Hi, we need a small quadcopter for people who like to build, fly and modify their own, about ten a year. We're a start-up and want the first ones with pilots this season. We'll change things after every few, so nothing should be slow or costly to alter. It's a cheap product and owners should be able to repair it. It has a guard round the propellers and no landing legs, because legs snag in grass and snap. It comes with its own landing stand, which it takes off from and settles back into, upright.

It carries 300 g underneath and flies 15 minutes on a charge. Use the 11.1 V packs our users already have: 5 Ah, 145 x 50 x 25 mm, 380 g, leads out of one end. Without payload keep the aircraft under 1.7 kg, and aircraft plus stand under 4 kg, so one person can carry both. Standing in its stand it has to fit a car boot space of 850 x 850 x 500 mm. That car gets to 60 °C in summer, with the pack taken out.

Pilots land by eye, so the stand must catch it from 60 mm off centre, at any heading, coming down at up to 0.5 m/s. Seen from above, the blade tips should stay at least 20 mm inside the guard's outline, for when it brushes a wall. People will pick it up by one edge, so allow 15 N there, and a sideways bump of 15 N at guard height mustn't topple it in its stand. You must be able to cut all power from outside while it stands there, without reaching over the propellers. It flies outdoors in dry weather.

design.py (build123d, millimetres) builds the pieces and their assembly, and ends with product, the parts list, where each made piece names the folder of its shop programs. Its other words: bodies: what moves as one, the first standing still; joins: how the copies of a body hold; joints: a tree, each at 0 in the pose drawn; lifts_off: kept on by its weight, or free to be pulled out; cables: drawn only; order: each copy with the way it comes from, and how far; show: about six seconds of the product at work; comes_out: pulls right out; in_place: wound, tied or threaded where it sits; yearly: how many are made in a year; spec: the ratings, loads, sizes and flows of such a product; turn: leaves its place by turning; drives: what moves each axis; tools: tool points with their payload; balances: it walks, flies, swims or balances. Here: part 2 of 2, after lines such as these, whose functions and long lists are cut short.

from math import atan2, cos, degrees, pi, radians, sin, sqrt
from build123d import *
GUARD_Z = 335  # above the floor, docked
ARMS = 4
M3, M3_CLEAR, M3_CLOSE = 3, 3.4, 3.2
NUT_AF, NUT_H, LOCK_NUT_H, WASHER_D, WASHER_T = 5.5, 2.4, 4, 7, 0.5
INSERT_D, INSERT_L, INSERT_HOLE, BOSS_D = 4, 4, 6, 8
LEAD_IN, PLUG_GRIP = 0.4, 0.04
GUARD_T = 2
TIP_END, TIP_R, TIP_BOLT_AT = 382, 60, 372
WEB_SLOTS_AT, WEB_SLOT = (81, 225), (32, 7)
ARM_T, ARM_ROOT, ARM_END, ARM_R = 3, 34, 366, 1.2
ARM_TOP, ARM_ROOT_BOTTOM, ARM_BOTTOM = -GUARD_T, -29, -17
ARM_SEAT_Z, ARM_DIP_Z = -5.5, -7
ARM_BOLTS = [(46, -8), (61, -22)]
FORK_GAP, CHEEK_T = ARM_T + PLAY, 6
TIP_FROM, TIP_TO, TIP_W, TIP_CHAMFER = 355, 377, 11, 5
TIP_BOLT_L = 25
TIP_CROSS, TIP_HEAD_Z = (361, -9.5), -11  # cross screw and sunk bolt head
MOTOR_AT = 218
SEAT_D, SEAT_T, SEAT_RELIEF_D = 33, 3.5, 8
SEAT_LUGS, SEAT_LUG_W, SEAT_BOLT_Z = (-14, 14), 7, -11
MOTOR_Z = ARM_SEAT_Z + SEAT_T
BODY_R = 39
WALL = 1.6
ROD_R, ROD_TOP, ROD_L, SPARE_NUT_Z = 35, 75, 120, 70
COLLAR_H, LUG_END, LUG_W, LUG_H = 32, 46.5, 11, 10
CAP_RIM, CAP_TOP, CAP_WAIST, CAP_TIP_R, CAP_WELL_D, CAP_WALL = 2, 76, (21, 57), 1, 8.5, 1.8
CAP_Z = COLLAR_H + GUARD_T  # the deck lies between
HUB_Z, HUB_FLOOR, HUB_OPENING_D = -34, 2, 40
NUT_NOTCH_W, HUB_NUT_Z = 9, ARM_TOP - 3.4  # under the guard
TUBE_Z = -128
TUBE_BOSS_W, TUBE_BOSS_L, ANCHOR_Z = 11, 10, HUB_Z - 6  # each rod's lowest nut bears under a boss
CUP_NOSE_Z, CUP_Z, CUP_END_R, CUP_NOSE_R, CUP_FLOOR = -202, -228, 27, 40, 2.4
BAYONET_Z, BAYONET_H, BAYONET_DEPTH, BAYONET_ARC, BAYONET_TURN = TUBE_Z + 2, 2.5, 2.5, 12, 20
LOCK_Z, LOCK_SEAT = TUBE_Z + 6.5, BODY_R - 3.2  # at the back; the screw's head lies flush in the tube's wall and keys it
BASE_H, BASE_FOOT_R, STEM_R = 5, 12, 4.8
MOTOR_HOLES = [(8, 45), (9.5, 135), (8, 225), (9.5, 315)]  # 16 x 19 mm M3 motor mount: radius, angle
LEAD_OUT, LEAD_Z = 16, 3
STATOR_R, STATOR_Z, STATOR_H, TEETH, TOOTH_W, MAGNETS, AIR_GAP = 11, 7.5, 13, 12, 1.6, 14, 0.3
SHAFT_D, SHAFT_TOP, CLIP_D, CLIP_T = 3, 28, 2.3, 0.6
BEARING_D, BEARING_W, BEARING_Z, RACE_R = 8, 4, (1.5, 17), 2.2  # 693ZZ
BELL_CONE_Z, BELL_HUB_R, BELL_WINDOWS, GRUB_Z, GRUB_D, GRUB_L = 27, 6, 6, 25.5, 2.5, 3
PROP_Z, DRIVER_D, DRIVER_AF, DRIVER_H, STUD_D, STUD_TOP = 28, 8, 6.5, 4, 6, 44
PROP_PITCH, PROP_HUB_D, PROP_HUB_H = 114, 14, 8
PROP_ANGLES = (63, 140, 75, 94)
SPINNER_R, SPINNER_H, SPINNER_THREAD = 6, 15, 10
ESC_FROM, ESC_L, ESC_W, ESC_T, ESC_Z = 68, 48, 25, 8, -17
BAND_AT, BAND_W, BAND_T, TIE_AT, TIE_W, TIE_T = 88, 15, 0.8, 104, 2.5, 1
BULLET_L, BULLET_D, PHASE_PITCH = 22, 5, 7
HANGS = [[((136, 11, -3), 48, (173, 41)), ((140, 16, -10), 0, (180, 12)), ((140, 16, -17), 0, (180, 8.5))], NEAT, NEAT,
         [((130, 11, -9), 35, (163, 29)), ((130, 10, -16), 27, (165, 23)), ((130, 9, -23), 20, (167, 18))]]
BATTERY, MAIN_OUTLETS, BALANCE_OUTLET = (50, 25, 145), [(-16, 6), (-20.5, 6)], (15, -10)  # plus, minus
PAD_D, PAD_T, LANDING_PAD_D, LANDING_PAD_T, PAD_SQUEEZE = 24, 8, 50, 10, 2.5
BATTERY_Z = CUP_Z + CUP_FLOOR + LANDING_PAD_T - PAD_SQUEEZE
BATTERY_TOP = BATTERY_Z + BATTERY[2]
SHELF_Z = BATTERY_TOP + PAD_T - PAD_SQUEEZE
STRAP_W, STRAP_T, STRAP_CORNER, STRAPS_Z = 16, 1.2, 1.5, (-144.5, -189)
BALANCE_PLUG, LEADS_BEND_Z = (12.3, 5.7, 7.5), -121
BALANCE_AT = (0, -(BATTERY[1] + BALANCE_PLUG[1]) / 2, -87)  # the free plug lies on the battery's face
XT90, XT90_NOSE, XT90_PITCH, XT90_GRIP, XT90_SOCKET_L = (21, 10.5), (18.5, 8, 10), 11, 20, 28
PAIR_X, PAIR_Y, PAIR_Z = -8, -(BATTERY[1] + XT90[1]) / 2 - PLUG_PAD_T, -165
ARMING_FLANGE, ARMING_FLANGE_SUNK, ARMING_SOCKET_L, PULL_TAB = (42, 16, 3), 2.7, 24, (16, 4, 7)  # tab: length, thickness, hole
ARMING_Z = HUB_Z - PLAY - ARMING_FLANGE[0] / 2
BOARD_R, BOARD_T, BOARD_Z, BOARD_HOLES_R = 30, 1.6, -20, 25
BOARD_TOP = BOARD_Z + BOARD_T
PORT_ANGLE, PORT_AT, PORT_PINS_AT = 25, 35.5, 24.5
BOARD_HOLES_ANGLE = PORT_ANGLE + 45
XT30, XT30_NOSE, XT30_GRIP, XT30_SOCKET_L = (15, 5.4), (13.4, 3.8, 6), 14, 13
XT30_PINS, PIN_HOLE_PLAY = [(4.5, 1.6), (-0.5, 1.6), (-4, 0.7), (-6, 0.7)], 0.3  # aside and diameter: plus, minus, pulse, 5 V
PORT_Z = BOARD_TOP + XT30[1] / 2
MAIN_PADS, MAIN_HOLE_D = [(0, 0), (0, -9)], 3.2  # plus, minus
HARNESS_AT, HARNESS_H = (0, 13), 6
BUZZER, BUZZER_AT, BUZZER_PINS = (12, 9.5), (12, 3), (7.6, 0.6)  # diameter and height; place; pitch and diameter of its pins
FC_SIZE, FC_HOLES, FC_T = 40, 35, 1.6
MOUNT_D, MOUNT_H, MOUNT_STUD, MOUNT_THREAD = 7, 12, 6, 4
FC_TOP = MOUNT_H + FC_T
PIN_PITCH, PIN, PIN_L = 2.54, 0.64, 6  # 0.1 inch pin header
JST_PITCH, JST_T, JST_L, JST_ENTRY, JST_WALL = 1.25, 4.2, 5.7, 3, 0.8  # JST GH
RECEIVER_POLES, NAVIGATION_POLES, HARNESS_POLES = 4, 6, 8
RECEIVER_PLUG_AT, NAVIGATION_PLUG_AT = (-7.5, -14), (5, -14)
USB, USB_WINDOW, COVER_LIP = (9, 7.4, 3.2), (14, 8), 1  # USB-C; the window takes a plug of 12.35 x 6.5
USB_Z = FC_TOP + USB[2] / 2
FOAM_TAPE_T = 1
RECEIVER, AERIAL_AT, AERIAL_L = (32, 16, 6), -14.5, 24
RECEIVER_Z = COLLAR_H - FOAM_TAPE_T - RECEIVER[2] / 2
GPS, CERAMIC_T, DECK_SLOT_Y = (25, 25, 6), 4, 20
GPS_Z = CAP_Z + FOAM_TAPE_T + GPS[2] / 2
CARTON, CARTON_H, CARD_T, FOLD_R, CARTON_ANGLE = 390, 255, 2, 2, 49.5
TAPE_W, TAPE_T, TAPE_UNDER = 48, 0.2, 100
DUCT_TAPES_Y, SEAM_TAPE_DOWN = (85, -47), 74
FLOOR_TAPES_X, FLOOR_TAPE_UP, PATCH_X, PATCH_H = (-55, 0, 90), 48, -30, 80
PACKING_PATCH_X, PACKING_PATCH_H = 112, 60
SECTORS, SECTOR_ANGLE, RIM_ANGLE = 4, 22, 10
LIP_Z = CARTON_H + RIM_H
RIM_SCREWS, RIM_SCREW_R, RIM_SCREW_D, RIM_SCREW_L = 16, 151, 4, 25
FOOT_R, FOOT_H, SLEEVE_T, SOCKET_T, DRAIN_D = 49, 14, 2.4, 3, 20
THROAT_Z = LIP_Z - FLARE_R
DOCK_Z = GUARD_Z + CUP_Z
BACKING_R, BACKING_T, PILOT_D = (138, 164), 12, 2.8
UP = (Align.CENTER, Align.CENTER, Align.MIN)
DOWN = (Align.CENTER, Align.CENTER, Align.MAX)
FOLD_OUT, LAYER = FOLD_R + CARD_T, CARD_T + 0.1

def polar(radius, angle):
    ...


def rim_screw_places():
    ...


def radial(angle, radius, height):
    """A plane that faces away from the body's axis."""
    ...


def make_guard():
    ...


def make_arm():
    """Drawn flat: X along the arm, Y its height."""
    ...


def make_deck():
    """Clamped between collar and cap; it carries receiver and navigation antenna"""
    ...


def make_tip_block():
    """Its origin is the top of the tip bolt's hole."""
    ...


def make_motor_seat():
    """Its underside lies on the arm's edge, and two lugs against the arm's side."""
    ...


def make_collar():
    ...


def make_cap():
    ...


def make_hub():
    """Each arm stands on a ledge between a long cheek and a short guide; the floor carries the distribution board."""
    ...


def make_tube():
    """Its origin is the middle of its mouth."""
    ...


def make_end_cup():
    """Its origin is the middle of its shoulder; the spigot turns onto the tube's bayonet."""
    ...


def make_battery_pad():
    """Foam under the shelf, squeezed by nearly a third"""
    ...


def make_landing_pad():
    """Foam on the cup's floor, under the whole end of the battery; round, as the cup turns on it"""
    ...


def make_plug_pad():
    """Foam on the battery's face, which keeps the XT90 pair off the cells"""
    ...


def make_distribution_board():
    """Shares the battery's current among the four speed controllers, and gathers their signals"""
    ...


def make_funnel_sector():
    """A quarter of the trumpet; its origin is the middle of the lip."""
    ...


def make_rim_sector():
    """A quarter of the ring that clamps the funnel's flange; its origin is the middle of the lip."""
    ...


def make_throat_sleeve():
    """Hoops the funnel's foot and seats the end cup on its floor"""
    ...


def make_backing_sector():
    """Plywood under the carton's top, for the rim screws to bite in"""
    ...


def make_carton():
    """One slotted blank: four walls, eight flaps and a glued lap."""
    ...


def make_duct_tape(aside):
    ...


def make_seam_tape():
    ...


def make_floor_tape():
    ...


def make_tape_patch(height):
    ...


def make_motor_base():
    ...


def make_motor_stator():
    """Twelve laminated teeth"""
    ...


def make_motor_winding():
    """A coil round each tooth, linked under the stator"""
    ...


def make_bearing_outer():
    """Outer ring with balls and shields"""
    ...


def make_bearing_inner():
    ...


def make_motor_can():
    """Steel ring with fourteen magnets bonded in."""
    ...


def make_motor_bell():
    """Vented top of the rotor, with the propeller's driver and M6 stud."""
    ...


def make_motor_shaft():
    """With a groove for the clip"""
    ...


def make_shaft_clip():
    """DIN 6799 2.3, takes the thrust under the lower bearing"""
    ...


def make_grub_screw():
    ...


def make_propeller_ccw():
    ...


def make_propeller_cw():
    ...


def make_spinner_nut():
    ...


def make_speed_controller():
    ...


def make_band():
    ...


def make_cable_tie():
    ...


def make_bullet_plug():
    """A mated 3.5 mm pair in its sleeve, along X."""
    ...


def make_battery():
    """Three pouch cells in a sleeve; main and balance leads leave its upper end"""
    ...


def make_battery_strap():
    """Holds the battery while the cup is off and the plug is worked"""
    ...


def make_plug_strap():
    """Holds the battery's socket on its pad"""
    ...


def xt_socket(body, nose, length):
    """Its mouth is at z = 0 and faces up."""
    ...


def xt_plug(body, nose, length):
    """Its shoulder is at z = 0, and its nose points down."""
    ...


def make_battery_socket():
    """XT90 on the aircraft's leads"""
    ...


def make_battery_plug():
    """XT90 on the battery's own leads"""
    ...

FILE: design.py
def make_arming_socket():
    """XT90 panel socket; both its poles lie in the plus lead"""
    body = xt_socket(XT90, XT90_NOSE, ARMING_SOCKET_L)
    with BuildPart() as socket:
        add(body)
        with BuildSketch(Plane.XY.offset(-ARMING_FLANGE_SUNK)):
            RectangleRounded(*ARMING_FLANGE[:2], 2)
            Rectangle(*XT90, mode=Mode.SUBTRACT)
        extrude(amount=-ARMING_FLANGE[2])
    return socket.part


def make_arming_plug():
    """XT90 with its poles bridged, and a tab to pull it by"""
    body, (length, thick, hole_d) = xt_plug(XT90, XT90_NOSE, XT90_GRIP), PULL_TAB
    with BuildPart() as plug:
        add(body)
        with BuildSketch(Plane.XZ):
            with Locations((0, XT90_GRIP)):
                SlotOverall(2 * length, length, rotation=90)
            with Locations((0, XT90_GRIP + length / 2)):
                Circle(hole_d / 2, mode=Mode.SUBTRACT)
        extrude(amount=thick / 2, both=True)
    return plug.part


def make_controller_socket():
    """XT30 (2+2), lying on the distribution board with its pins through it"""
    body = xt_socket(XT30, XT30_NOSE, XT30_SOCKET_L)
    with BuildPart() as socket:
        add(body)
        for aside, d in XT30_PINS:
            with Locations((aside, -XT30[1] / 2, PORT_PINS_AT - PORT_AT)):
                Cylinder(d / 2, BOARD_T + 1, rotation=(90, 0, 0), align=UP)
    return socket.part


def make_controller_plug():
    """XT30 (2+2): a speed controller's supply and signals in one plug"""
    return xt_plug(XT30, XT30_NOSE, XT30_GRIP)


def make_buzzer():
    """Stands on the distribution board with its pins through it, and sounds when the battery runs low"""
    with BuildPart() as buzzer:
        Cylinder(BUZZER[0] / 2, BUZZER[1], align=UP)
        with GridLocations(BUZZER_PINS[0], 0, 2, 1):
            Cylinder(BUZZER_PINS[1] / 2, BOARD_T + 1, align=DOWN)
    return buzzer.part


def make_balance_plug():
    """JST XH, four poles"""
    with BuildPart() as plug:
        Box(*BALANCE_PLUG, align=DOWN)
        with GridLocations(PIN_PITCH, 0, 4, 1):
            Box(PIN - PLUG_GRIP, PIN - PLUG_GRIP, PIN_L + 0.5, align=DOWN, mode=Mode.SUBTRACT)
    return plug.part


def make_rubber_mount():
    """M3 stud below, M3 thread above"""
    with BuildPart() as mount:
        Cylinder(MOUNT_D / 2, MOUNT_H, align=UP)
        Cylinder(M3 / 2, MOUNT_STUD, align=DOWN)
        with Locations((0, 0, MOUNT_H)):
            Hole(M3 / 2, MOUNT_THREAD)
    return mount.part


def jst_width(poles):
    return (poles + 1) * JST_PITCH


def jst_mouth(poles):
    """Cuts the mouth of a JST GH socket under each current location."""
    Box(jst_width(poles), JST_T, JST_ENTRY, align=DOWN, mode=Mode.SUBTRACT)


def make_flight_controller():
    """Processor, motion sensors, barometer, three JST GH sockets and a USB-C socket"""
    high = JST_ENTRY + JST_WALL
    sockets = [(Pos(*RECEIVER_PLUG_AT, FC_T + high), RECEIVER_POLES), (Pos(*NAVIGATION_PLUG_AT, FC_T + high), NAVIGATION_POLES),
               (Pos(0, 0, -high) * Rot(180, 0, 0), HARNESS_POLES)]
    with BuildPart() as board:
        with BuildSketch():
            RectangleRounded(FC_SIZE, FC_SIZE, 2.5)
            with GridLocations(FC_HOLES, FC_HOLES, 2, 2):
                Circle(M3_CLOSE / 2, mode=Mode.SUBTRACT)
        extrude(amount=FC_T)
        with Locations((0, 0, FC_T)):
            Box(10, 10, 1.4, align=UP)
            with Locations((9, -3), (-9, 3), (9, 7)):
                Box(4, 4, 1, align=UP)
            with Locations((0, FC_SIZE / 2)):
                Box(*USB, align=(Align.CENTER, Align.MAX, Align.MIN))
        with BuildSketch(radial(90, FC_SIZE / 2, USB_Z - MOUNT_H)):
            SlotOverall(USB[0] - 0.6, USB[2] - 0.6)
        extrude(amount=1 - USB[1], mode=Mode.SUBTRACT)
        for place, poles in sockets:
            with Locations(place):
                Box(jst_width(poles) + 2 * JST_WALL, JST_T + 2 * JST_WALL, high, align=DOWN)
                jst_mouth(poles)
    return board.part


def make_signal_plug(poles):
    """JST GH; z = 0 lies at its socket's mouth"""
    with BuildPart() as plug:
        with Locations((0, 0, -JST_ENTRY)):
            Box(jst_width(poles) + PLUG_GRIP, JST_T + PLUG_GRIP, JST_L, align=UP)
    return plug.part


def make_port_cover():
    """Soft blanking plug in the collar's USB window"""
    with BuildPart() as cover:
        with BuildSketch():
            RectangleRounded(*(size + 2 * COVER_LIP for size in USB_WINDOW), 2 + COVER_LIP)
        extrude(amount=COVER_LIP)
        with BuildSketch():
            RectangleRounded(*(size + PLUG_GRIP for size in USB_WINDOW), 2)
        extrude(amount=-2 * WALL)
    return cover.part


def make_receiver():
    """Hangs under the deck on its foam tape; its aerial stands in the cap. Its origin is the middle of its case"""
    with BuildPart() as receiver:
        Box(*RECEIVER)
        fillet(receiver.edges().filter_by(Axis.Z), 1)
        with Locations((0, 0, RECEIVER[2] / 2)):
            Box(RECEIVER[0] - 8, RECEIVER[1] - 2, FOAM_TAPE_T, align=UP)
            with Locations((AERIAL_AT, 0)):
                Cylinder(0.6, AERIAL_L, align=UP)
        with Locations(radial(0, RECEIVER[0] / 2, 0)):
            jst_mouth(RECEIVER_POLES)
    return receiver.part


def make_navigation_antenna():
    """Satellite receiver and compass under a ceramic patch, on its foam tape. Its origin is the middle of its case"""
    with BuildPart() as module:
        Box(*GPS)
        for side, thick in ((1, CERAMIC_T), (-1, FOAM_TAPE_T)):
            with BuildSketch(Plane.XY.offset(side * GPS[2] / 2)):
                RectangleRounded(GPS[0] - 2, GPS[1] - 2, 2)
            extrude(amount=side * thick)
        with Locations(radial(90, GPS[1] / 2, 0)):
            jst_mouth(NAVIGATION_POLES)
    return module.part


# ---------------------------------------------------------------- bought: fasteners

def make_rod(length):
    with BuildPart() as rod:
        Cylinder(M3 / 2, length, align=DOWN)
        chamfer(rod.edges().sort_by(Axis.Z)[0], 0.35)
    return rod.part


def make_tie_rod():
    with BuildPart() as rod:
        add(make_rod(ROD_L))
        chamfer(rod.edges().sort_by(Axis.Z)[-1], 0.35)
    return rod.part


def make_button_screw(length):
    """ISO 7380 M3"""
    with BuildPart() as screw:
        with BuildSketch(Plane.XZ):
            with BuildLine():
                Polyline((1.3, 1.65), (0, 1.65), (0, 0), (2.85, 0), (2.85, 0.25))
                RadiusArc((2.85, 0.25), (1.3, 1.65), -3)
            make_face()
        revolve(axis=Axis.Z)
        add(make_rod(length))
        with BuildSketch(Plane.XY.offset(1.65)):
            RegularPolygon(1, 6, major_radius=False)
        extrude(amount=-1.1, mode=Mode.SUBTRACT)
    return screw.part


def make_cap_screw(length):
    """ISO 4762 M3"""
    with BuildPart() as screw:
        Cylinder(2.75, M3, align=UP)
        add(make_rod(length))
        with BuildSketch(Plane.XY.offset(M3)):
            RegularPolygon(1.25, 6, major_radius=False)
        extrude(amount=-1.65, mode=Mode.SUBTRACT)
    return screw.part


def make_rim_screw():
    r, tip = RIM_SCREW_D / 2, -RIM_SCREW_L
    with BuildPart() as screw:
        with BuildSketch(Plane.XZ):
            Polygon((0, 0), (0, tip), (0.15, tip), (r, tip + 4.8), (r, -r), (2 * r, 0), align=None)
        revolve(axis=Axis.Z)
        for turn in (0, 90):
            Box(4, 0.9, 1.4, rotation=(0, 0, turn), align=DOWN, mode=Mode.SUBTRACT)
    return screw.part


def make_nut(locking=False):
    """ISO 4032 M3, or ISO 10511 with its nylon ring"""
    with BuildPart() as nut:
        with BuildSketch():
            RegularPolygon(NUT_AF / 2, 6, major_radius=False)
        extrude(amount=NUT_H)
        if locking:
            with Locations((0, 0, NUT_H)):
                Cone(2.6, 2.2, LOCK_NUT_H - NUT_H, align=UP)
        Hole(M3 / 2)
    return nut.part


def make_washer():
    with BuildPart() as washer:
        Cylinder(WASHER_D / 2, WASHER_T, align=UP)
        Hole(M3_CLOSE / 2)
    return washer.part


def make_insert():
    with BuildPart() as insert:
        Cylinder(INSERT_D / 2, INSERT_L, align=DOWN)
        Hole(M3 / 2)
    return insert.part


# ---------------------------------------------------------------- places

AIR = Pos(0, 0, GUARD_Z)
FLIP, TO_PLUS_Y, TO_MINUS_Y = Rot(180, 0, 0), Rot(-90, 0, 0), Rot(90, 0, 0)
ON_ARMS = [AIR * Rot(0, 0, 90 * k) for k in range(ARMS)]
ON_RODS = [arm * Pos(*polar(ROD_R, 45)) for arm in ON_ARMS]
ON_BOARD = [arm * Pos(*polar(BOARD_HOLES_R, BOARD_HOLES_ANGLE)) for arm in ON_ARMS]
ON_PORTS = [arm * radial(PORT_ANGLE, PORT_AT, PORT_Z).location for arm in ON_ARMS]
ON_ARMING = AIR * radial(90, BODY_R, ARMING_Z).location * Rot(0, 0, 90)
JST_MOUTH_Z, HARNESS_MOUTH_Z = FC_TOP + JST_ENTRY + JST_WALL, MOUNT_H - JST_ENTRY - JST_WALL
ON_MOUNTS = [arm * Pos(FC_HOLES / 2, FC_HOLES / 2) for arm in ON_ARMS]
ON_MOTORS = [arm * Pos(MOTOR_AT, 0, MOTOR_Z) for arm in ON_ARMS]
ON_ROTORS = [motor * Rot(0, 0, angle - 90 * k) for k, (motor, angle) in enumerate(zip(ON_MOTORS, PROP_ANGLES))]
ON_BULLETS = [[arm * Pos(at) * Rot(0, 0, splay) for at, splay, _ in hang] for arm, hang in zip(ON_ARMS, HANGS)]
ON_STAND = Rot(0, 0, CARTON_ANGLE)
ON_SECTORS = [Rot(0, 0, SECTOR_ANGLE + 90 * k) for k in range(SECTORS)]
ON_RIMS = [Rot(0, 0, RIM_ANGLE + 90 * k) for k in range(SECTORS)]


# ---------------------------------------------------------------- leads: points along each, with its heading there

RISE, FALL, INWARD, OUTWARD = (0, 0, 1), (0, 0, -1), (-1, 0, 0), (1, 0, 0)


def lead(d, colour, place, *way):
    return {"d": d, "finish": f"{colour} rubber",
            "through": [["airframe", list((place * Pos(point)).position), list(Vector(heading).normalized().rotate(Axis.Z, place.orientation.Z))]
                        for point, heading in way]}


def at_port(pin):
    """Where a lead enters the back of a speed controller's plug."""
    return Vector(PORT_AT + XT30_GRIP, XT30_PINS[pin][0], PORT_Z).rotate(Axis.Z, PORT_ANGLE), (*polar(-1, PORT_ANGLE), 0)


def arm_leads(place, hang):
    esc_y = (ARM_T + ESC_T) / 2
    leads = [
        lead(2.6, "red", place, ((ESC_FROM, esc_y + 1, ESC_Z - 8), INWARD), ((57.5, 17, -22.5), (-0.1, 1, 0.35)), at_port(0)),
        lead(2.6, "black", place, ((ESC_FROM, esc_y + 1, ESC_Z + 7), INWARD), ((58.5, 14, -12.5), (-0.25, 1, -0.3)), at_port(1)),
        lead(1.3, "orange", place, ((ESC_FROM, esc_y, ESC_Z), INWARD), ((57, 11.5, ESC_Z), (-0.8, 1, 0)), at_port(2)),
    ]
    lead_z = MOTOR_Z + LEAD_Z
    for k, (at, splay, crest) in enumerate(hang):
        heading, climb = (*polar(1, splay), 0), lead_z - at[2]
        leads.append(lead(2.2, "black", place, ((ESC_FROM + ESC_L, esc_y, ESC_Z + PHASE_PITCH * (1 - k)), OUTWARD), (at, heading)))
        leads.append(lead(2.2, "black", place, (Vector(at) + Vector(heading) * BULLET_L, heading),
                          ((*crest, at[2] + climb / 2), (1, -0.15, climb / 20)), ((MOTOR_AT - LEAD_OUT, 2.4 * (1 - k), lead_z), OUTWARD)))
    return leads


def u_turn(start, end, height, way):
    """Half a circle that leaves start along way, and comes back to the same height at end."""
    start, end = Vector(*start, height), Vector(*end, height)
    return (start, way), ((start + end) / 2 + Vector(way) * (end - start).length / 2, end - start), (end, -Vector(way))


def coil(centre, radius, start, low, high, quarters):
    """A service loop of so many quarter turns (clockwise if negative), so that a cover lifts far enough to reach the plug."""
    climb, turn = (high - low) / abs(quarters), 90 if quarters > 0 else -90
    return [(Vector(*centre, low + climb * k) + Vector(polar(radius, start + turn * k)), (*polar(radius * pi / 2, start + turn * (k + 1)), climb))
            for k in range(abs(quarters) + 1)]


def s_bend(start, end, way):
    """Two equal arcs that leave start along way, and come to end along way again."""
    start, end, way = Vector(start), Vector(end), Vector(way)
    chord = (end - start).normalized()
    return (start, way), ((start + end) / 2, chord * 2 * chord.dot(way) - way), (end, way)


def power_leads():
    """The battery's own leads come down to its plug; the socket's leads turn under it and rise to arming socket and board.
    Plus and minus run side by side, and the arming socket's two leads cross, so that their fields cancel at the compass."""
    pole, beside_y, risers = XT90_PITCH / 2, -18.5, [(21.5, -21), (24.5, -18)]
    poles, (plus, minus) = [(PAIR_X + pole, PAIR_Y), (PAIR_X - pole, PAIR_Y)], MAIN_PADS
    socket_end, arming_end, back = PAIR_Z - XT90_SOCKET_L, BODY_R - ARMING_SOCKET_L, (0, 1, 0)
    upper, lower = ARMING_Z + pole, ARMING_Z - pole
    return [
        *[lead(4, colour, AIR, *u_turn(outlet, (outlet[0], beside_y), BATTERY_TOP, RISE),
               *s_bend((outlet[0], beside_y, LEADS_BEND_Z), (*at, PAIR_Z + XT90_GRIP), FALL))
          for colour, outlet, at in zip(("red", "black"), MAIN_OUTLETS, poles)],
        lead(4, "red", AIR, *u_turn(poles[0], risers[0], socket_end, FALL), ((*risers[0], -100), RISE),
             ((12, -22.5, BATTERY_TOP), (-0.55, -0.05, 1)), ((7, -5, upper), (-0.2, 1, 0.2)), ((0, arming_end, upper), back)),
        lead(4, "red", AIR, ((0, arming_end, lower), -Vector(back)), ((*plus, lower + arming_end), RISE), ((*plus, BOARD_Z), RISE)),
        lead(4, "black", AIR, *u_turn(poles[1], risers[1], socket_end, FALL), ((*risers[1], -92), RISE),
             ((4.5, -15, -61.5), (-1.15, 0.55, 1)), ((*minus, BOARD_Z - 10), RISE), ((*minus, BOARD_Z), RISE)),
    ]


def grounded(colour, side, *way):
    """A signal lead, and its ground core, which starts to that side of it and follows it without twist."""
    side, before, beside = Vector(side), Vector(way[0][1]), []
    for point, heading in way:
        along = Vector(heading).normalized()
        side, before = side - (before + along) * side.dot(along) / (1 + before.dot(along)), along
        beside.append((Vector(point) + side * JST_PITCH, along))
    return [lead(1.2, colour, AIR, *way), lead(0.8, "black", AIR, *beside)]


def signal_leads():
    proud, centre = JST_L - JST_ENTRY, (0, 0)
    plug_top = JST_MOUTH_Z + proud
    return [
        lead(1.4, "white", AIR, ((*BALANCE_OUTLET, BATTERY_TOP), RISE), ((9, -14.5, BATTERY_TOP + 5.5), (-1, -0.5, 0)),
             (Vector(BALANCE_AT) + Vector(0, 0, BALANCE_PLUG[2]), FALL)),
        *grounded("yellow", OUTWARD, ((*HARNESS_AT, BOARD_TOP), RISE), ((*HARNESS_AT, BOARD_TOP + HARNESS_H), RISE),
                  *coil((-1, 4), 9, 125, -7.5, -6, 2), ((4, 2.3, -1.2), (-1, 0.1, 0.7)), ((*centre, HARNESS_MOUTH_Z - proud), RISE)),
        *grounded("white", (0, -1, 0), ((*RECEIVER_PLUG_AT, plug_top), RISE), *coil(centre, 25, -150, plug_top + 7, RECEIVER_Z, -2),
                  ((RECEIVER[0] / 2 + proud + 4.5, 7, RECEIVER_Z), (0.4, -1, 0)), ((RECEIVER[0] / 2 + proud, 0, RECEIVER_Z), INWARD)),
        *grounded("grey", (0, -1, 0), ((*NAVIGATION_PLUG_AT, plug_top), RISE), *coil(centre, 26, -25, plug_top + 6, plug_top + 3, 1),
                  ((5.5, DECK_SLOT_Y + 3.5, plug_top + 3.5), (-1, -0.4, 0.2)), ((0, DECK_SLOT_Y + 1, COLLAR_H - 1), RISE),
                  ((0, GPS[1] / 2 + proud, GPS_Z), (0, -1, 0))),
    ]


if __name__ == "__main__":
    arm, tip_block, seat = make_arm(), make_tip_block(), make_motor_seat()
    funnel, rim, backing = make_funnel_sector(), make_rim_sector(), make_backing_sector()
    base, stator, winding, can, bell = make_motor_base(), make_motor_stator(), make_motor_winding(), make_motor_can(), make_motor_bell()
    shaft, clip, grub, outer, inner = make_motor_shaft(), make_shaft_clip(), make_grub_screw(), make_bearing_outer(), make_bearing_inner()
    prop_cw, prop_ccw, spinner = make_propeller_cw(), make_propeller_ccw(), make_spinner_nut()
    controller, band, bullet, mount = make_speed_controller(), make_band(), make_bullet_plug(), make_rubber_mount()
    controller_socket, controller_plug = make_controller_socket(), make_controller_plug()
    signal_plug, navigation_plug = make_signal_plug(RECEIVER_POLES), make_signal_plug(NAVIGATION_POLES)
    nut, lock_nut, washer, insert, rod = make_nut(), make_nut(locking=True), make_washer(), make_insert(), make_tie_rod()
    screw = {length: make_button_screw(length) for length in (5, 8, 10, 14, 16)}
    tip_bolt, rim_screw, floor_tape = make_cap_screw(TIP_BOLT_L), make_rim_screw(), make_floor_tape()
    arm_side, cheek_side = ARM_T / 2, ARM_T / 2 + CHEEK_T
    foot_z = THROAT_Z + FOOT_H / 2
    assembly = Compound(children=[
        ON_STAND * make_carton(),  # Carton-1
        ON_STAND * Pos(0, DUCT_TAPES_Y[0]) * make_duct_tape(DUCT_TAPES_Y[0]),  # Left duct tape-1
        ON_STAND * Pos(0, DUCT_TAPES_Y[1]) * make_duct_tape(DUCT_TAPES_Y[1]),  # Right duct tape-1
        ON_STAND * make_seam_tape(),  # Seam tape-1
        *[ON_STAND * Pos(x, 0) * Rot(0, 0, 90) * floor_tape for x in FLOOR_TAPES_X],  # Floor tape
        ON_STAND * Pos(PATCH_X, -CARTON / 2 - TAPE_T, FOLD_OUT) * make_tape_patch(PATCH_H),  # Tape patch-1
        ON_STAND * Pos(PACKING_PATCH_X, -CARTON / 2 - TAPE_T, FOLD_OUT) * make_tape_patch(PACKING_PATCH_H),  # Packing patch-1
        *[p * Pos(0, 0, CARTON_H - LAYER - CARD_T) * backing for p in ON_RIMS],  # Backing sector
        *[p * Pos(0, 0, LIP_Z) * funnel for p in ON_SECTORS],  # Funnel sector
        *[p * radial(45, FOOT_R, foot_z).location * insert for p in ON_SECTORS],  # Funnel insert
        ON_SECTORS[0] * Pos(0, 0, DOCK_Z) * make_throat_sleeve(),  # Throat sleeve-1
        *[p * radial(45, FOOT_R + SOCKET_T, foot_z).location * screw[8] for p in ON_SECTORS],  # Sleeve screw
        *[p * Pos(0, 0, LIP_Z) * rim for p in ON_RIMS],  # Rim sector
        *[p * Pos(*at, LIP_Z) * rim_screw for p in ON_RIMS for at in rim_screw_places()],  # Rim screw

        AIR * Pos(0, 0, HUB_Z) * make_hub(),  # Hub-1
        *[p * Pos(0, 0, BOARD_Z) * insert for p in ON_BOARD],  # Hub insert
        AIR * Pos(0, 0, BOARD_Z) * make_distribution_board(),  # Distribution board-1
        AIR * Pos(*BUZZER_AT, BOARD_TOP) * make_buzzer(),  # Buzzer-1
        *[p * controller_socket for p in ON_PORTS],  # Controller socket
        *[p * Pos(0, 0, BOARD_TOP) * screw[5] for p in ON_BOARD],  # Board screw
        *[p * TO_MINUS_Y * arm for p in ON_ARMS],  # Arm
        *[p * Pos(x, arm_side, z) * TO_PLUS_Y * screw[14] for p in ON_ARMS for x, z in ARM_BOLTS],  # Arm bolt
        *[p * Pos(x, -cheek_side, z) * TO_MINUS_Y * lock_nut for p in ON_ARMS for x, z in ARM_BOLTS],  # Arm nut
        *[p * Pos(TIP_BOLT_AT, 0, ARM_TOP) * tip_block for p in ON_ARMS],  # Tip block
        *[p * Pos(TIP_CROSS[0], arm_side, TIP_CROSS[1]) * TO_PLUS_Y * screw[10] for p in ON_ARMS],  # Block screw
        *[p * Pos(TIP_CROSS[0], NUT_H - TIP_W / 2, TIP_CROSS[1]) * TO_MINUS_Y * Rot(0, 0, 90) * lock_nut for p in ON_ARMS],  # Block nut
        AIR * make_guard(),  # Guard-1
        *[p * Pos(TIP_BOLT_AT, 0, TIP_HEAD_Z) * FLIP * tip_bolt for p in ON_ARMS],  # Tip bolt
        *[p * Pos(TIP_BOLT_AT, 0, 0) * washer for p in ON_ARMS],  # Tip washer
        *[p * Pos(TIP_BOLT_AT, 0, WASHER_T) * lock_nut for p in ON_ARMS],  # Tip nut

        *[p * Pos(MOTOR_AT, 0, ARM_SEAT_Z) * seat for p in ON_ARMS],  # Motor seat
        *[p * Pos(MOTOR_AT + x, -arm_side, SEAT_BOLT_Z) * TO_MINUS_Y * screw[16] for p in ON_ARMS for x in SEAT_LUGS],  # Seat bolt
        *[p * Pos(MOTOR_AT + x, cheek_side, SEAT_BOLT_Z) * TO_PLUS_Y * washer for p in ON_ARMS for x in SEAT_LUGS],  # Seat washer
        *[p * Pos(MOTOR_AT + x, cheek_side + WASHER_T, SEAT_BOLT_Z) * TO_PLUS_Y * lock_nut for p in ON_ARMS for x in SEAT_LUGS],  # Seat nut
        *[p * Pos(*polar(*hole), -SEAT_T) * FLIP * washer for p in ON_MOTORS for hole in MOTOR_HOLES],  # Motor washer
        *[p * Pos(*polar(*hole), -SEAT_T - WASHER_T) * FLIP * screw[8] for p in ON_MOTORS for hole in MOTOR_HOLES],  # Motor screw
        *[p * base for p in ON_MOTORS],  # Motor base
        *[p * stator for p in ON_MOTORS],  # Motor stator
        *[p * winding for p in ON_MOTORS],  # Motor winding
        *[p * Pos(0, 0, z) * outer for p in ON_MOTORS for z in BEARING_Z],  # Bearing outer ring
        *[p * Pos(0, 0, z) * inner for p in ON_ROTORS for z in BEARING_Z],  # Bearing inner ring
        *[p * can for p in ON_ROTORS],  # Motor can
        *[p * bell for p in ON_ROTORS[::2]],  # Motor bell CW
        *[p * bell for p in ON_ROTORS[1::2]],  # Motor bell CCW
        *[p * shaft for p in ON_ROTORS],  # Motor shaft
        *[p * Pos(0, 0, BEARING_Z[0] - CLIP_T) * clip for p in ON_ROTORS],  # Shaft clip
        *[p * radial(0, SHAFT_D / 2 + GRUB_L, GRUB_Z).location * grub for p in ON_ROTORS],  # Grub screw
        *[p * Pos(0, 0, PROP_Z) * prop_cw for p in ON_ROTORS[::2]],  # Propeller CW
        *[p * Pos(0, 0, PROP_Z) * prop_ccw for p in ON_ROTORS[1::2]],  # Propeller CCW
        *[p * Pos(0, 0, PROP_Z + PROP_HUB_H) * spinner for p in ON_ROTORS[::2]],  # Black spinner nut
        *[p * Pos(0, 0, PROP_Z + PROP_HUB_H) * spinner for p in ON_ROTORS[1::2]],  # Red spinner nut
        *[p * Pos(ESC_FROM, ARM_T / 2, ESC_Z) * controller for p in ON_ARMS],  # Speed controller
        *[p * controller_plug for p in ON_PORTS],  # Controller plug
        ON_ARMS[0] * Pos(TIE_AT, 0, 0) * make_cable_tie(),  # Cable tie-1
        *[p * Pos(BAND_AT, 0, 0) * band for p in ON_ARMS[1:]],  # Band
        *[p * bullet for places in ON_BULLETS[:3] for p in places],  # Black bullet plug
        *[p * bullet for p in ON_BULLETS[3]],  # Red bullet plug

        *[p * mount for p in ON_MOUNTS],  # Rubber mount
        *[p * Pos(0, 0, -GUARD_T) * FLIP * nut for p in ON_MOUNTS],  # Mount nut
        AIR * Pos(0, 0, MOUNT_H) * make_flight_controller(),  # Flight controller-1
        *[p * Pos(0, 0, FC_TOP) * screw[5] for p in ON_MOUNTS],  # Controller screw
        AIR * Pos(0, 0, HARNESS_MOUTH_Z) * FLIP * make_signal_plug(HARNESS_POLES),  # Harness plug-1
        AIR * Pos(*RECEIVER_PLUG_AT, JST_MOUTH_Z) * signal_plug,  # Signal plug-1
        AIR * Pos(*NAVIGATION_PLUG_AT, JST_MOUTH_Z) * navigation_plug,  # Navigation plug-1
        AIR * make_collar(),  # Collar-1
        AIR * radial(90, BODY_R, USB_Z).location * make_port_cover(),  # Port cover-1
        AIR * Pos(0, 0, COLLAR_H) * make_deck(),  # Deck-1
        AIR * Pos(0, 0, RECEIVER_Z) * make_receiver(),  # Receiver-1
        AIR * radial(0, RECEIVER[0] / 2, RECEIVER_Z).location * signal_plug,  # Signal plug-2
        AIR * Pos(0, 0, GPS_Z) * make_navigation_antenna(),  # Navigation antenna-1
        AIR * radial(90, GPS[1] / 2, GPS_Z).location * navigation_plug,  # Navigation plug-2
        AIR * Pos(0, 0, CAP_Z) * make_cap(),  # Cap-1
        *[p * Pos(0, 0, ROD_TOP) * rod for p in ON_RODS],  # Tie rod
        *[p * Pos(0, 0, CAP_Z + CAP_RIM) * washer for p in ON_RODS],  # Rod washer
        *[p * Pos(0, 0, CAP_Z + CAP_RIM + WASHER_T) * lock_nut for p in ON_RODS],  # Rod nut
        *[p * Pos(0, 0, SPARE_NUT_Z) * lock_nut for p in ON_RODS[1::2]],  # Spare nut

        AIR * Pos(0, 0, TUBE_Z) * make_tube(),  # Tube-1
        *[p * Pos(0, 0, ANCHOR_Z) * Rot(0, 0, 45 + 30) * FLIP * lock_nut for p in ON_RODS],  # Anchor nut
        *[p * Pos(0, 0, HUB_NUT_Z) * washer for p in ON_RODS],  # Hub washer
        *[p * Pos(0, 0, HUB_NUT_Z + WASHER_T) * nut for p in ON_RODS],  # Hub nut
        ON_ARMING * make_arming_socket(),  # Arming socket-1
        ON_ARMING * make_arming_plug(),  # Arming plug-1
        AIR * Pos(0, 0, SHELF_Z - PAD_T) * make_battery_pad(),  # Battery pad-1
        AIR * Pos(0, 0, BATTERY_Z) * make_battery(),  # Battery-1
        AIR * Pos(0, 0, STRAPS_Z[0]) * make_battery_strap(),  # Battery strap-1
        AIR * Pos(PAIR_X, -BATTERY[1] / 2, PAIR_Z + (XT90_GRIP - XT90_SOCKET_L) / 2) * TO_MINUS_Y * make_plug_pad(),  # Plug pad-1
        AIR * Pos(PAIR_X, PAIR_Y, PAIR_Z) * make_battery_plug(),  # Battery plug-1
        AIR * Pos(PAIR_X, PAIR_Y, PAIR_Z) * make_battery_socket(),  # Battery socket-1
        AIR * Pos(0, 0, STRAPS_Z[1]) * make_plug_strap(),  # Plug strap-1
        AIR * Pos(*BALANCE_AT) * FLIP * make_balance_plug(),  # Balance plug-1
        AIR * Pos(0, 0, CUP_Z + CUP_FLOOR) * make_landing_pad(),  # Landing pad-1
        AIR * Pos(0, 0, TUBE_Z) * make_end_cup(),  # End cup-1
        AIR * radial(90, LOCK_SEAT, LOCK_Z).location * insert,  # Cup insert-1
        AIR * radial(90, LOCK_SEAT, LOCK_Z).location * make_cap_screw(5),  # Lock screw-1
    ])


def copies(name, count=1, first=1):
    return [f"{name}-{first + k}" for k in range(count)]


def of_arm(name, k, each=1):
    """The copies of a piece that belong to arm k."""
    return copies(name, each, each * k + 1)

def put(names, way, travel=30):
    return {"put": names, "from": list(way), "travel": travel}


def across(k, angle=0):
    """The level direction at that angle to arm k."""
    return (*polar(1, 90 * k + angle), 0)


def made(folder, material, finish):
    return {"folder": folder, "material": material, "finish": finish}


def unit(name, finish, material, grams, **more):
    return {"bought": name, "finish": finish, "material": material, "grams": grams, **more}


def thread(male, d, pitch, start, end):
    return {"male": male, "d": d, "pitch": pitch, "from": list(start), "to": list(end)}


def handed(name, k):
    return f"{name} {'CCW' if k % 2 else 'CW'}-{k // 2 + 1}"


def stud_threads(left):
    return [{**thread(True, STUD_D, 1, (0, 0, PROP_Z + DRIVER_H + 1), (0, 0, STUD_TOP)), "left": left},
            thread(False, GRUB_D, 0.45, (SHAFT_D / 2, 0, GRUB_Z), (BELL_HUB_R, 0, GRUB_Z))]


def spinner_threads(left):
    return [{**thread(False, STUD_D, 1, (0, 0, 0), (0, 0, SPINNER_THREAD)), "left": left}]


def spinner_nut(k):
    return f"{'Red' if k % 2 else 'Black'} spinner nut-{k // 2 + 1}"


def strap_of(k):
    return f"Band-{k}" if k else "Cable tie-1"


def bullets(k):
    return of_arm("Black bullet plug", k, 3) if k < 3 else copies("Red bullet plug", 3)


def motor_fixed(k):
    return [f"{name}-{k + 1}" for name in ("Motor base", "Motor stator", "Motor winding")] + of_arm("Bearing outer ring", k, 2)


def motor_turning(k):
    return [handed("Motor bell", k), *(f"{name}-{k + 1}" for name in ("Motor can", "Motor shaft", "Shaft clip", "Grub screw")),
            *of_arm("Bearing inner ring", k, 2)]


def arm_steps(k):
    return [
        put(of_arm("Arm", k), across(k)),
        put(of_arm("Arm bolt", k, 2), across(k, 90), 20),
        put(of_arm("Arm nut", k, 2), across(k, -90), 10),
        put(of_arm("Tip block", k), across(k)),
        put(of_arm("Block nut", k), across(k, -90), 10),
        put(of_arm("Block screw", k), across(k, 90), 20),
        {"group": f"drive {k + 1}", "steps": [
            {"put": motor_fixed(k) + motor_turning(k)},
            put(of_arm("Motor seat", k), FALL),
            put(of_arm("Motor washer", k, 4), FALL),
            put(of_arm("Motor screw", k, 4), FALL)]},
        put([f"@drive {k + 1}"], RISE),
        put(of_arm("Seat bolt", k, 2), across(k, -90), 20),
        put(of_arm("Seat washer", k, 2), across(k, 90), 10),
        put(of_arm("Seat nut", k, 2), across(k, 90), 10),
        put(of_arm("Speed controller", k), across(k, 90)),
        {"put": [strap_of(k)], "in_place": "tied"},
        put(bullets(k), across(k, 90)),
        put(of_arm("Controller plug", k), across(k, PORT_ANGLE), 15),
    ]


EACH_ARM = range(ARMS)
BLUE, WHITE, GREY, BLACK = "#1f6fe0 plastic", "#f2f2f0 plastic", "#505860 plastic", "#24272b plastic"
LAMINATE = "phenolic laminate"
MOTOR = "brushless outrunner motor 2213 935 rpm/V 11.1 V 200 W"
DUCT_TAPE, PACKING_TAPE = "cloth duct tape 48 mm", "PVC packing tape 48 mm"
TAPES = ["Left duct tape-1", "Right duct tape-1", "Seam tape-1", *copies("Floor tape", len(FLOOR_TAPES_X))]
STRAP = "rubberised hook-and-loop battery strap 16 mm"
FLIGHT_HEIGHT = 400
PAYLOAD_KG, PAYLOAD_AT = 0.3, list(Vector(WEB_SLOTS_AT[0], WEB_SLOT[1] / 2, GUARD_Z - GUARD_T).rotate(Axis.Z, 225))
AIRCRAFT_GRAMS, STAND_GRAMS = 1400, 1900

AIRFRAME = {
    "Hub": 1, "Hub insert": 4, "Distribution board": 1, "Buzzer": 1, "Controller socket": 4, "Board screw": 4, "Arm": 4, "Arm bolt": 8, "Arm nut": 8,
    "Tip block": 4, "Block screw": 4, "Block nut": 4, "Guard": 1, "Tip bolt": 4, "Tip washer": 4, "Tip nut": 4,
    "Motor seat": 4, "Seat bolt": 8, "Seat washer": 8, "Seat nut": 8, "Motor washer": 16, "Motor screw": 16,
    "Motor base": 4, "Motor stator": 4, "Motor winding": 4, "Bearing outer ring": 8,
    "Speed controller": 4, "Controller plug": 4, "Cable tie": 1, "Band": 3, "Black bullet plug": 9, "Red bullet plug": 3,
    "Rubber mount": 4, "Mount nut": 4, "Flight controller": 1, "Controller screw": 4, "Harness plug": 1, "Signal plug": 2, "Navigation plug": 2,
    "Collar": 1, "Port cover": 1, "Deck": 1, "Receiver": 1, "Navigation antenna": 1, "Cap": 1,
    "Tie rod": 4, "Anchor nut": 4, "Hub washer": 4, "Hub nut": 4, "Rod washer": 4, "Rod nut": 4, "Spare nut": 2,
    "Tube": 1, "Arming socket": 1, "Arming plug": 1, "Battery socket": 1, "Battery pad": 1, "Battery": 1, "Battery strap": 1, "Plug strap": 1,
    "Plug pad": 1, "Battery plug": 1, "Balance plug": 1, "End cup": 1, "Landing pad": 1, "Cup insert": 1, "Lock screw": 1,
}
# Nuts on the frame lock themselves. Motor, board and controller screws, mount nuts and hub nuts get a thread locker that is safe on plastics.
# Tightening, over any nylon ring's drag: motor screws and seat nuts 0.25 N m, hub nuts and rod nuts 0.15 N m; the plastic bears 15 MPa at most.
STANDARD = {
    "INSERT M3x4": ["Funnel insert", "Hub insert", "Cup insert"],
    "ISO7380 M3x5": ["Board screw", "Controller screw"],
    "ISO7380 M3x8": ["Motor screw", "Sleeve screw"],
    "ISO7380 M3x10": ["Block screw"],
    "ISO7380 M3x14": ["Arm bolt"],
    "ISO7380 M3x16": ["Seat bolt"],
    "ISO4762 M3x5": ["Lock screw"],
    f"ISO4762 M3x{TIP_BOLT_L}": ["Tip bolt"],
    "ISO4032 M3": ["Mount nut", "Hub nut"],
    "ISO10511 M3": ["Arm nut", "Block nut", "Tip nut", "Seat nut", "Anchor nut", "Rod nut", "Spare nut"],
    "ISO7089 M3": ["Tip washer", "Seat washer", "Motor washer", "Hub washer", "Rod washer"],
    f"WOOD {RIM_SCREW_D}x{RIM_SCREW_L}": ["Rim screw"],
}

product = {
    "name": "Legless quadcopter with ring guard and landing funnel",
    "yearly": 10,
    "pieces": {
        "Guard": made("guard", LAMINATE, "#3d434b plastic"),
        "Arm": made("arm", LAMINATE, BLACK),
        "Deck": made("deck", LAMINATE, BLACK),
        "Tip block": made("tip_block", "PETG", BLUE),
        "Motor seat": made("motor_seat", "PA12", WHITE),  # the motor's base reaches 75 C
        "Hub": made("hub", "PETG", BLUE),
        "Collar": made("collar", "PETG", WHITE),
        "Cap": made("cap", "PETG", GREY),
        "Tube": made("tube", "PETG", WHITE),
        "End cup": made("end_cup", "PETG", BLUE),
        "Battery pad": made("battery_pad", "foam", "dark grey foam"),
        "Landing pad": made("landing_pad", "foam", "dark grey foam"),
        "Plug pad": made("plug_pad", "foam", "dark grey foam"),
        "Distribution board": made("distribution_board", "FR4", "green plastic"),
        "Funnel sector": made("funnel_sector", "PETG", "#3f86ec plastic"),
        "Rim sector": made("rim_sector", "PETG", BLUE),
        "Throat sleeve": made("throat_sleeve", "PETG", BLUE),
        "Backing sector": made("backing_sector", "plywood", "plywood"),
        "Carton": made("carton", "card", "#c8996a card"),
        "Motor base": unit(MOTOR, "black paint", "aluminium", 7, threads=[
            thread(False, M3, 0.5, (*polar(*hole), 0), (*polar(*hole), BASE_H)) for hole in MOTOR_HOLES]),
        "Motor stator": unit(MOTOR, "dark green paint", "electrical steel", 15),
        "Motor winding": unit(MOTOR, "copper", "copper", 7),
        "Bearing outer ring": unit(MOTOR, "steel", "bearing steel 100Cr6", 0.6),
        "Bearing inner ring": unit(MOTOR, "steel", "bearing steel 100Cr6", 0.2),
        "Motor can": unit(MOTOR, "black paint", "steel", 15),
        # The clockwise rotors have left-hand studs, so that drag tightens each nut
        "Motor bell CW": unit(MOTOR, "black paint", "aluminium", 5, threads=stud_threads(left=True)),
        "Motor bell CCW": unit(MOTOR, "black paint", "aluminium", 5, threads=stud_threads(left=False)),
        "Motor shaft": unit(MOTOR, "steel", "hardened shaft steel", 1.5),
        "Shaft clip": unit(MOTOR, "blackened steel", "spring steel", 0.1),
        "Grub screw": unit(MOTOR, "blackened steel", "steel", 0.1, threads=[thread(True, GRUB_D, 0.45, (0, 0, 0), (0, 0, -GRUB_L))]),
        "Propeller CW": unit("propeller 10 x 4.5 inch clockwise", "#4a5058 plastic", "PA6-GF30", 14),
        "Propeller CCW": unit("propeller 10 x 4.5 inch anticlockwise", "#4a5058 plastic", "PA6-GF30", 14),
        "Black spinner nut": unit("spinner nut M6 left-hand", "black paint", "aluminium", 2.8, threads=spinner_threads(left=True)),
        "Red spinner nut": unit("spinner nut M6", "#c0232c paint", "aluminium", 2.8, threads=spinner_threads(left=False)),
        "Speed controller": unit("brushless speed controller 11.1 V 30 A with 5 V 2 A regulator", "black plastic", "FR4", 25),
        "Band": unit("hook-and-loop strap 15 mm", "white fabric", "fabric", 0.6),
        "Cable tie": unit("cable tie 2.5 x 100", WHITE, "PA6", 0.3),
        "Black bullet plug": unit("bullet connector pair 3.5 mm 50 A, sleeved", "black plastic", "brass", 1.2),
        "Red bullet plug": unit("bullet connector pair 3.5 mm 50 A, sleeved", "#d0303a plastic", "brass", 1.2),
        "Controller socket": unit("XT30 (2+2) board connector, right-angle, 30 A", "black plastic", "PA6", 2),
        "Controller plug": unit("XT30 (2+2) connector 30 A", "black plastic", "PA6", 2),
        "Rubber mount": unit(f"anti-vibration mount M3 {MOUNT_D} x {MOUNT_H}", "black rubber", "rubber NR", 1, threads=[
            thread(True, M3, 0.5, (0, 0, 0), (0, 0, -MOUNT_STUD)), thread(False, M3, 0.5, (0, 0, MOUNT_H), (0, 0, MOUNT_H - MOUNT_THREAD))]),
        "Flight controller": unit("flight controller 40 x 40, 5 V 1 W, with gyro, accelerometer, barometer and USB-C", "#1c3f8c plastic", "FR4", 14),
        "Port cover": unit(f"blanking plug {USB_WINDOW[0]} x {USB_WINDOW[1]}", "white rubber", "silicone", 0.5),
        "Signal plug": unit(f"JST GH plug {RECEIVER_POLES} pins", WHITE, "PA6", 0.1),
        "Navigation plug": unit(f"JST GH plug {NAVIGATION_POLES} pins", WHITE, "PA6", 0.15),
        "Harness plug": unit(f"JST GH plug {HARNESS_POLES} pins", WHITE, "PA6", 0.2),
        "Receiver": unit("radio receiver 2.4 GHz 8 channels 5 V 0.3 W", "black plastic", "ABS", 8),
        "Navigation antenna": unit("satellite navigation module with patch antenna and compass 5 V 0.2 W", "#c9b79a plastic", "FR4", 12),
        "Battery": unit("lithium polymer battery 3S 11.1 V 5000 mAh 25C with balance lead", "#2a3b66 plastic", "PVC", 380),
        "Battery strap": unit(STRAP, "black fabric", "fabric", 2.5),
        "Plug strap": unit(STRAP, "black fabric", "fabric", 2.5),
        "Battery socket": unit("XT90 connector 90 A, male", "yellow plastic", "PA6", 7),
        "Battery plug": unit("XT90 connector 90 A, female", "yellow plastic", "brass", 8),
        "Arming socket": unit("XT90E-M panel connector 90 A", "yellow plastic", "PA6", 9),
        "Arming plug": unit("XT90-S anti-spark arming plug 90 A, bridged, with pull tab", "#d0303a plastic", "brass", 12),
        "Buzzer": unit(f"self-driven buzzer 5 V 0.15 W, {BUZZER[0]} x {BUZZER[1]}", "black plastic", "PA6", 2),
        "Balance plug": unit("JST XH plug 4 pins", WHITE, "PA6", 0.3),
        "Left duct tape": unit(DUCT_TAPE, "#4a4f55 plastic", "fabric", 4),
        "Right duct tape": unit(DUCT_TAPE, "#4a4f55 plastic", "fabric", 4),
        "Tape patch": unit(DUCT_TAPE, "#4a4f55 plastic", "fabric", 1),
        "Packing patch": unit(PACKING_TAPE, "#94805c plastic", "PVC", 0.2),
        "Seam tape": unit(PACKING_TAPE, "#94805c plastic", "PVC", 0.4),
        "Floor tape": unit(PACKING_TAPE, "#94805c plastic", "PVC", 1.5),
        "Tie rod": {"bought": f"ROD M3x{ROD_L}", "finish": "stainless steel"},  # A2, which leaves the compass alone
        **{name: {"bought": size, "finish": "brass" if "INSERT" in size else "zinc steel"} for size, names in STANDARD.items() for name in names},
    },
    "bodies": {
        "stand": ["Carton-1"],
        "airframe": [copy for name, count in AIRFRAME.items() for copy in copies(name, count)],
        **{f"rotor {k + 1}": [*motor_turning(k), handed("Propeller", k), spinner_nut(k)] for k in EACH_ARM},
    },
    "joins": [
        *[[copy, "Carton-1", "glue"] for copy in TAPES],
        ["Tape patch-1", "Floor tape-1", "glue"], ["Packing patch-1", "Floor tape-3", "glue"],
        ["Battery pad-1", "Tube-1", "glue"], ["Landing pad-1", "End cup-1", "glue"], ["Plug pad-1", "Battery-1", "glue"],
        ["Receiver-1", "Deck-1", "glue"], ["Navigation antenna-1", "Deck-1", "glue"], ["Balance plug-1", "Battery-1", "glue"],  # double-sided tape; the plug is pulled off it for charging
        # Wood glue under the carton's top, epoxy in the funnel's seams
        *[[copy, "Carton-1", "glue"] for copy in copies("Backing sector", SECTORS)],
        *[[f"Funnel sector-{k + 1}", f"Funnel sector-{(k + 1) % SECTORS + 1}", "glue"] for k in range(SECTORS)],
        *[[f"Funnel insert-{k + 1}", f"Funnel sector-{k + 1}", "press"] for k in range(SECTORS)],
        *[[copy, "Hub-1", "press"] for copy in copies("Hub insert", ARMS)],
        ["Cup insert-1", "End cup-1", "press"],
        *[[f"{name} plug-1", "Flight controller-1", "press"] for name in ("Harness", "Signal", "Navigation")],
        ["Signal plug-2", "Receiver-1", "press"], ["Navigation plug-2", "Navigation antenna-1", "press"],
        *[[f"Controller plug-{k + 1}", f"Controller socket-{k + 1}", "press"] for k in EACH_ARM],
        ["Battery plug-1", "Battery socket-1", "press"], ["Arming plug-1", "Arming socket-1", "press"],
        ["Port cover-1", "Collar-1", "press"],
        *[[copy, "Distribution board-1", "solder"] for copy in copies("Controller socket", ARMS) + ["Buzzer-1"]],
        # The straps go round tray and battery, and round arm and speed controller
        *[[f"{name} strap-1", copy, "tie"] for name in ("Battery", "Plug") for copy in ("Tube-1", "Battery-1")],
        ["Plug strap-1", "Battery socket-1", "tie"],
        *[[strap_of(k), f"{name}-{k + 1}", "tie"] for k in EACH_ARM for name in ("Arm", "Speed controller")],
    ],
    "joints": [
        # The aircraft only stands in the funnel and flies free in every direction
        {"name": "dock", "type": "turn-slide", "on": "stand", "moves": "airframe", "at": [0, 0, DOCK_Z], "axis": list(RISE),
         "range": [0, FLIGHT_HEIGHT], "lifts_off": True, "comes_out": True},
        # Each axis points the way its rotor turns: 1 and 3 clockwise, 2 and 4 anticlockwise
        *[{"name": f"rotor {k + 1}", "type": "hinge", "on": "airframe", "moves": f"rotor {k + 1}",
           "at": list((ON_MOTORS[k] * Pos(0, 0, STATOR_Z + STATOR_H / 2)).position), "axis": list(RISE if k % 2 else FALL)} for k in EACH_ARM],
    ],
    "drives": [{"joint": f"rotor {k + 1}", "by": [f"Motor stator-{k + 1}", f"Motor can-{k + 1}"], "rated": 0.12, "peak": 0.18,
                "speed": 8000 * 6, "brake": False} for k in EACH_ARM],
    # The payload is bolted under the guard to its four inner slots, beside the hub and between the arms; the outer webs carry none.
    # It is shared between opposite slots where it can be, and stands here in the worst way, all at one slot.
    "tools": [{"on": "Guard-1", "at": PAYLOAD_AT, "payload_kg": PAYLOAD_KG}],
    "balances": True,
    # 11.1 V rail: battery (125 A), XT90 pair (90 A), 12 AWG silicone leads with the XT90 arming plug (90 A) in the plus lead, and an
    #   80 A fuse at the inlet of the distribution board; about 20 A in hover at the estimated 1.65 kg, 72 A in bursts.
    #   Each 30 A speed controller hangs on two 16 AWG leads and an XT30 (2+2) plug (30 A), and drives its motor (18 A peak) on three
    #   18 AWG leads with bullet plugs. It reads the rotor's place from the idle winding and brakes electrically.
    # 5 V rail: the 2 A regulator of speed controller 1; 0.33 A. The two small poles of each XT30 carry pulse and 5 V, and the board takes
    #   5 V from the first alone. An eight-core harness carries the four pulses, 5 V, ground, the battery's divided voltage
    #   and the buzzer's signal between board and flight controller, which feeds and reads the receiver on a four-core lead, and navigation antenna and compass on a six-core lead.
    #   Its USB socket, behind the collar's port cover, serves firmware, tuning, logs and binding.
    # The pack has no protection board, and the speed controllers' low-voltage cut-off is set off: either would stop a motor in flight.
    #   The fuse guards against a short; against deep discharge the flight controller sounds the buzzer at 10.5 V, 3.5 V a cell
    #   on average, and later lands. The pack is taken out to be charged.
    # Stop: the arming plug cuts the whole supply. It is pulled by hand from behind, between guard and funnel, under the propellers' plane.
    #   The transmitter's kill switch ends all pulses. On a lost link the aircraft flies home and lands, or sinks where it is without satellites.
    "cables": [cable for place, hang in zip(ON_ARMS, HANGS) for cable in arm_leads(place, hang)] + power_leads() + signal_leads(),
    "order": [
        {"group": "carton", "steps": [
            {"put": ["Carton-1"]},
            put(copies("Floor tape", len(FLOOR_TAPES_X)), FALL, 60),
            put(["Seam tape-1"], RISE, 90),
            put(["Left duct tape-1", "Right duct tape-1"], across(2, CARTON_ANGLE), 110),
            put(["Tape patch-1", "Packing patch-1"], across(3, CARTON_ANGLE))]},
        {"put": ["@carton"]},
        *[{"put": [f"Backing sector-{k + 1}"], "path": [[0, 0, -2 * BACKING_T], list(Vector(across(k, RIM_ANGLE + 45)) * -BACKING_R[0]), [0, 0, 60]]}
          for k in range(SECTORS)],
        {"group": "funnel", "steps": [
            *[step for k in range(SECTORS) for step in (
                put([f"Funnel sector-{k + 1}"], across(k, SECTOR_ANGLE + 45), 60), put([f"Funnel insert-{k + 1}"], across(k, SECTOR_ANGLE + 45), 10))],
            put(["Throat sleeve-1"], FALL),
            *[put([f"Sleeve screw-{k + 1}"], across(k, SECTOR_ANGLE + 45), 15) for k in range(SECTORS)]]},
        put(["@funnel"], RISE, 180),
        *[put([copy], RISE) for copy in copies("Rim sector", SECTORS)],
        put(copies("Rim screw", RIM_SCREWS), RISE),
        {"group": "aircraft", "steps": [
            {"put": ["Hub-1"]},
            put(copies("Hub insert", ARMS), RISE, 40),
            # Every solder joint is made on the bench, with the board preheated; both XT90 sockets then hang on its leads,
            # and drop through the hub's floor ahead of it
            {"group": "board", "steps": [{"put": ["Distribution board-1"]}, put(copies("Controller socket", ARMS) + ["Buzzer-1"], RISE, 10)]},
            put(["@board"], RISE, 40),
            put(copies("Board screw", ARMS), RISE, 40),
            *[step for k in EACH_ARM for step in arm_steps(k)],
            # As the tube rises, the battery's socket passes down its open front half, and the arming socket enters its groove
            {"group": "tube", "steps": [
                {"put": ["Tube-1"]},
                put(["Battery pad-1"], FALL, 140),
                *[{"put": of_arm("Anchor nut", k), "path": [list(Vector(across(k, 45)) * -9.5), [0, 0, 20]]} for k in EACH_ARM],
                put(copies("Tie rod", ARMS), RISE),
                put(["Arming socket-1"], RISE, 50)]},
            put(["@tube"], FALL, 130),
            # These nuts hold hub and tube together whether or not the cap is on
            put(copies("Hub washer", ARMS), RISE, 90),
            put(copies("Hub nut", ARMS), RISE, 90),
            {"group": "guard", "steps": [
                {"put": ["Guard-1"]},
                put(copies("Rubber mount", ARMS), RISE),
                put(copies("Mount nut", ARMS), FALL)]},
            put(["@guard"], RISE, 90),
            put(copies("Tip bolt", ARMS), FALL, 40),
            put(copies("Tip washer", ARMS), RISE),
            put(copies("Tip nut", ARMS), RISE),
            # The harness comes up through the guard's middle
            {"group": "controller", "steps": [{"put": ["Flight controller-1"]}, put(["Harness plug-1"], FALL, 10)]},
            put(["@controller"], RISE, 80),
            put(copies("Controller screw", ARMS), RISE),
            # The leads of receiver and navigation antenna have a plug at each end: the collar passes over their free ends,
            # which are plugged in while the deck stands on the tips of the rods
            put(["Signal plug-1", "Navigation plug-1"], RISE),
            put(["Collar-1"], RISE, 90),
            put(["Port cover-1"], across(1), 10),
            {"group": "deck", "steps": [
                {"put": ["Deck-1"]},
                put(["Receiver-1"], FALL),
                put(["Navigation antenna-1"], RISE),
                put(["Signal plug-2"], across(0), 10),
                put(["Navigation plug-2"], across(1), 10)]},
            put(["@deck"], RISE, 60),
            put(["Cap-1"], RISE, 60),
            put(copies("Rod washer", ARMS), RISE, 50),
            put(copies("Rod nut", ARMS), RISE, 50),
            put(copies("Spare nut", 2), RISE, 10),
            put([handed("Propeller", k) for k in EACH_ARM], RISE),
            put([spinner_nut(k) for k in EACH_ARM], RISE),
            # The battery is strapped first, then plugged in with a hand on each half; nothing is live while the arming plug is out
            {"group": "battery", "steps": [
                {"put": ["Battery-1"]}, put(["Plug pad-1", "Balance plug-1"], across(3))]},
            put(["@battery"], FALL, 130),
            {"put": ["Battery strap-1"], "in_place": "tied"},
            put(["Battery plug-1"], across(3)),
            put(["Battery socket-1"], FALL),
            {"put": ["Plug strap-1"], "in_place": "tied"},
            {"group": "cup", "steps": [{"put": ["End cup-1"]}, put(["Landing pad-1"], RISE, 120), put(["Cup insert-1"], across(1), 10)]},
            {**put(["@cup"], FALL, 120), "turn": {"at": [0, 0, DOCK_Z], "axis": list(RISE), "angle": -BAYONET_TURN}},
            put(["Lock screw-1"], across(1), 15)]},
        put(["@aircraft"], RISE, 200),
        put(["Arming plug-1"], across(1), 20),
    ],
    "show": [{"move": {**{f"rotor {k + 1}": 360 * turns for k in EACH_ARM}, "dock.slide": height, "dock.turn": heading}, "seconds": seconds}
             for turns, height, heading, seconds in ((3, 0, 0, 1), (9, 260, 0, 1.8), (14, 260, 90, 1.4), (20, 0, 90, 1.8))],
    "spec": {
        "size": [2 * TIP_END, 2 * TIP_END, GUARD_Z + CAP_TOP],
        "grams": AIRCRAFT_GRAMS + STAND_GRAMS,
        "volts": 11.1, "watts": 175, "run_hours": 0.25,
        # The payload at 2.4 g, full thrust of each rotor at 8000 rpm, and the aircraft picked up by one tip or by the end of one arm
        "loads": [{"on": "Guard-1", "newtons": 7, "way": list(FALL), "at": PAYLOAD_AT},
                  *[{"on": f"Motor base-{k + 1}", "newtons": 10, "way": list(RISE), "at": list(ON_MOTORS[k].position)} for k in EACH_ARM],
                  {"on": "Tip block-1", "newtons": 15, "way": list(RISE), "at": [TIP_BOLT_AT, 0, GUARD_Z + ARM_BOTTOM]},
                  {"on": "Arm-3", "newtons": 15, "way": list(RISE), "at": [-TIP_FROM, 0, GUARD_Z + ARM_BOTTOM]}],
    },
}
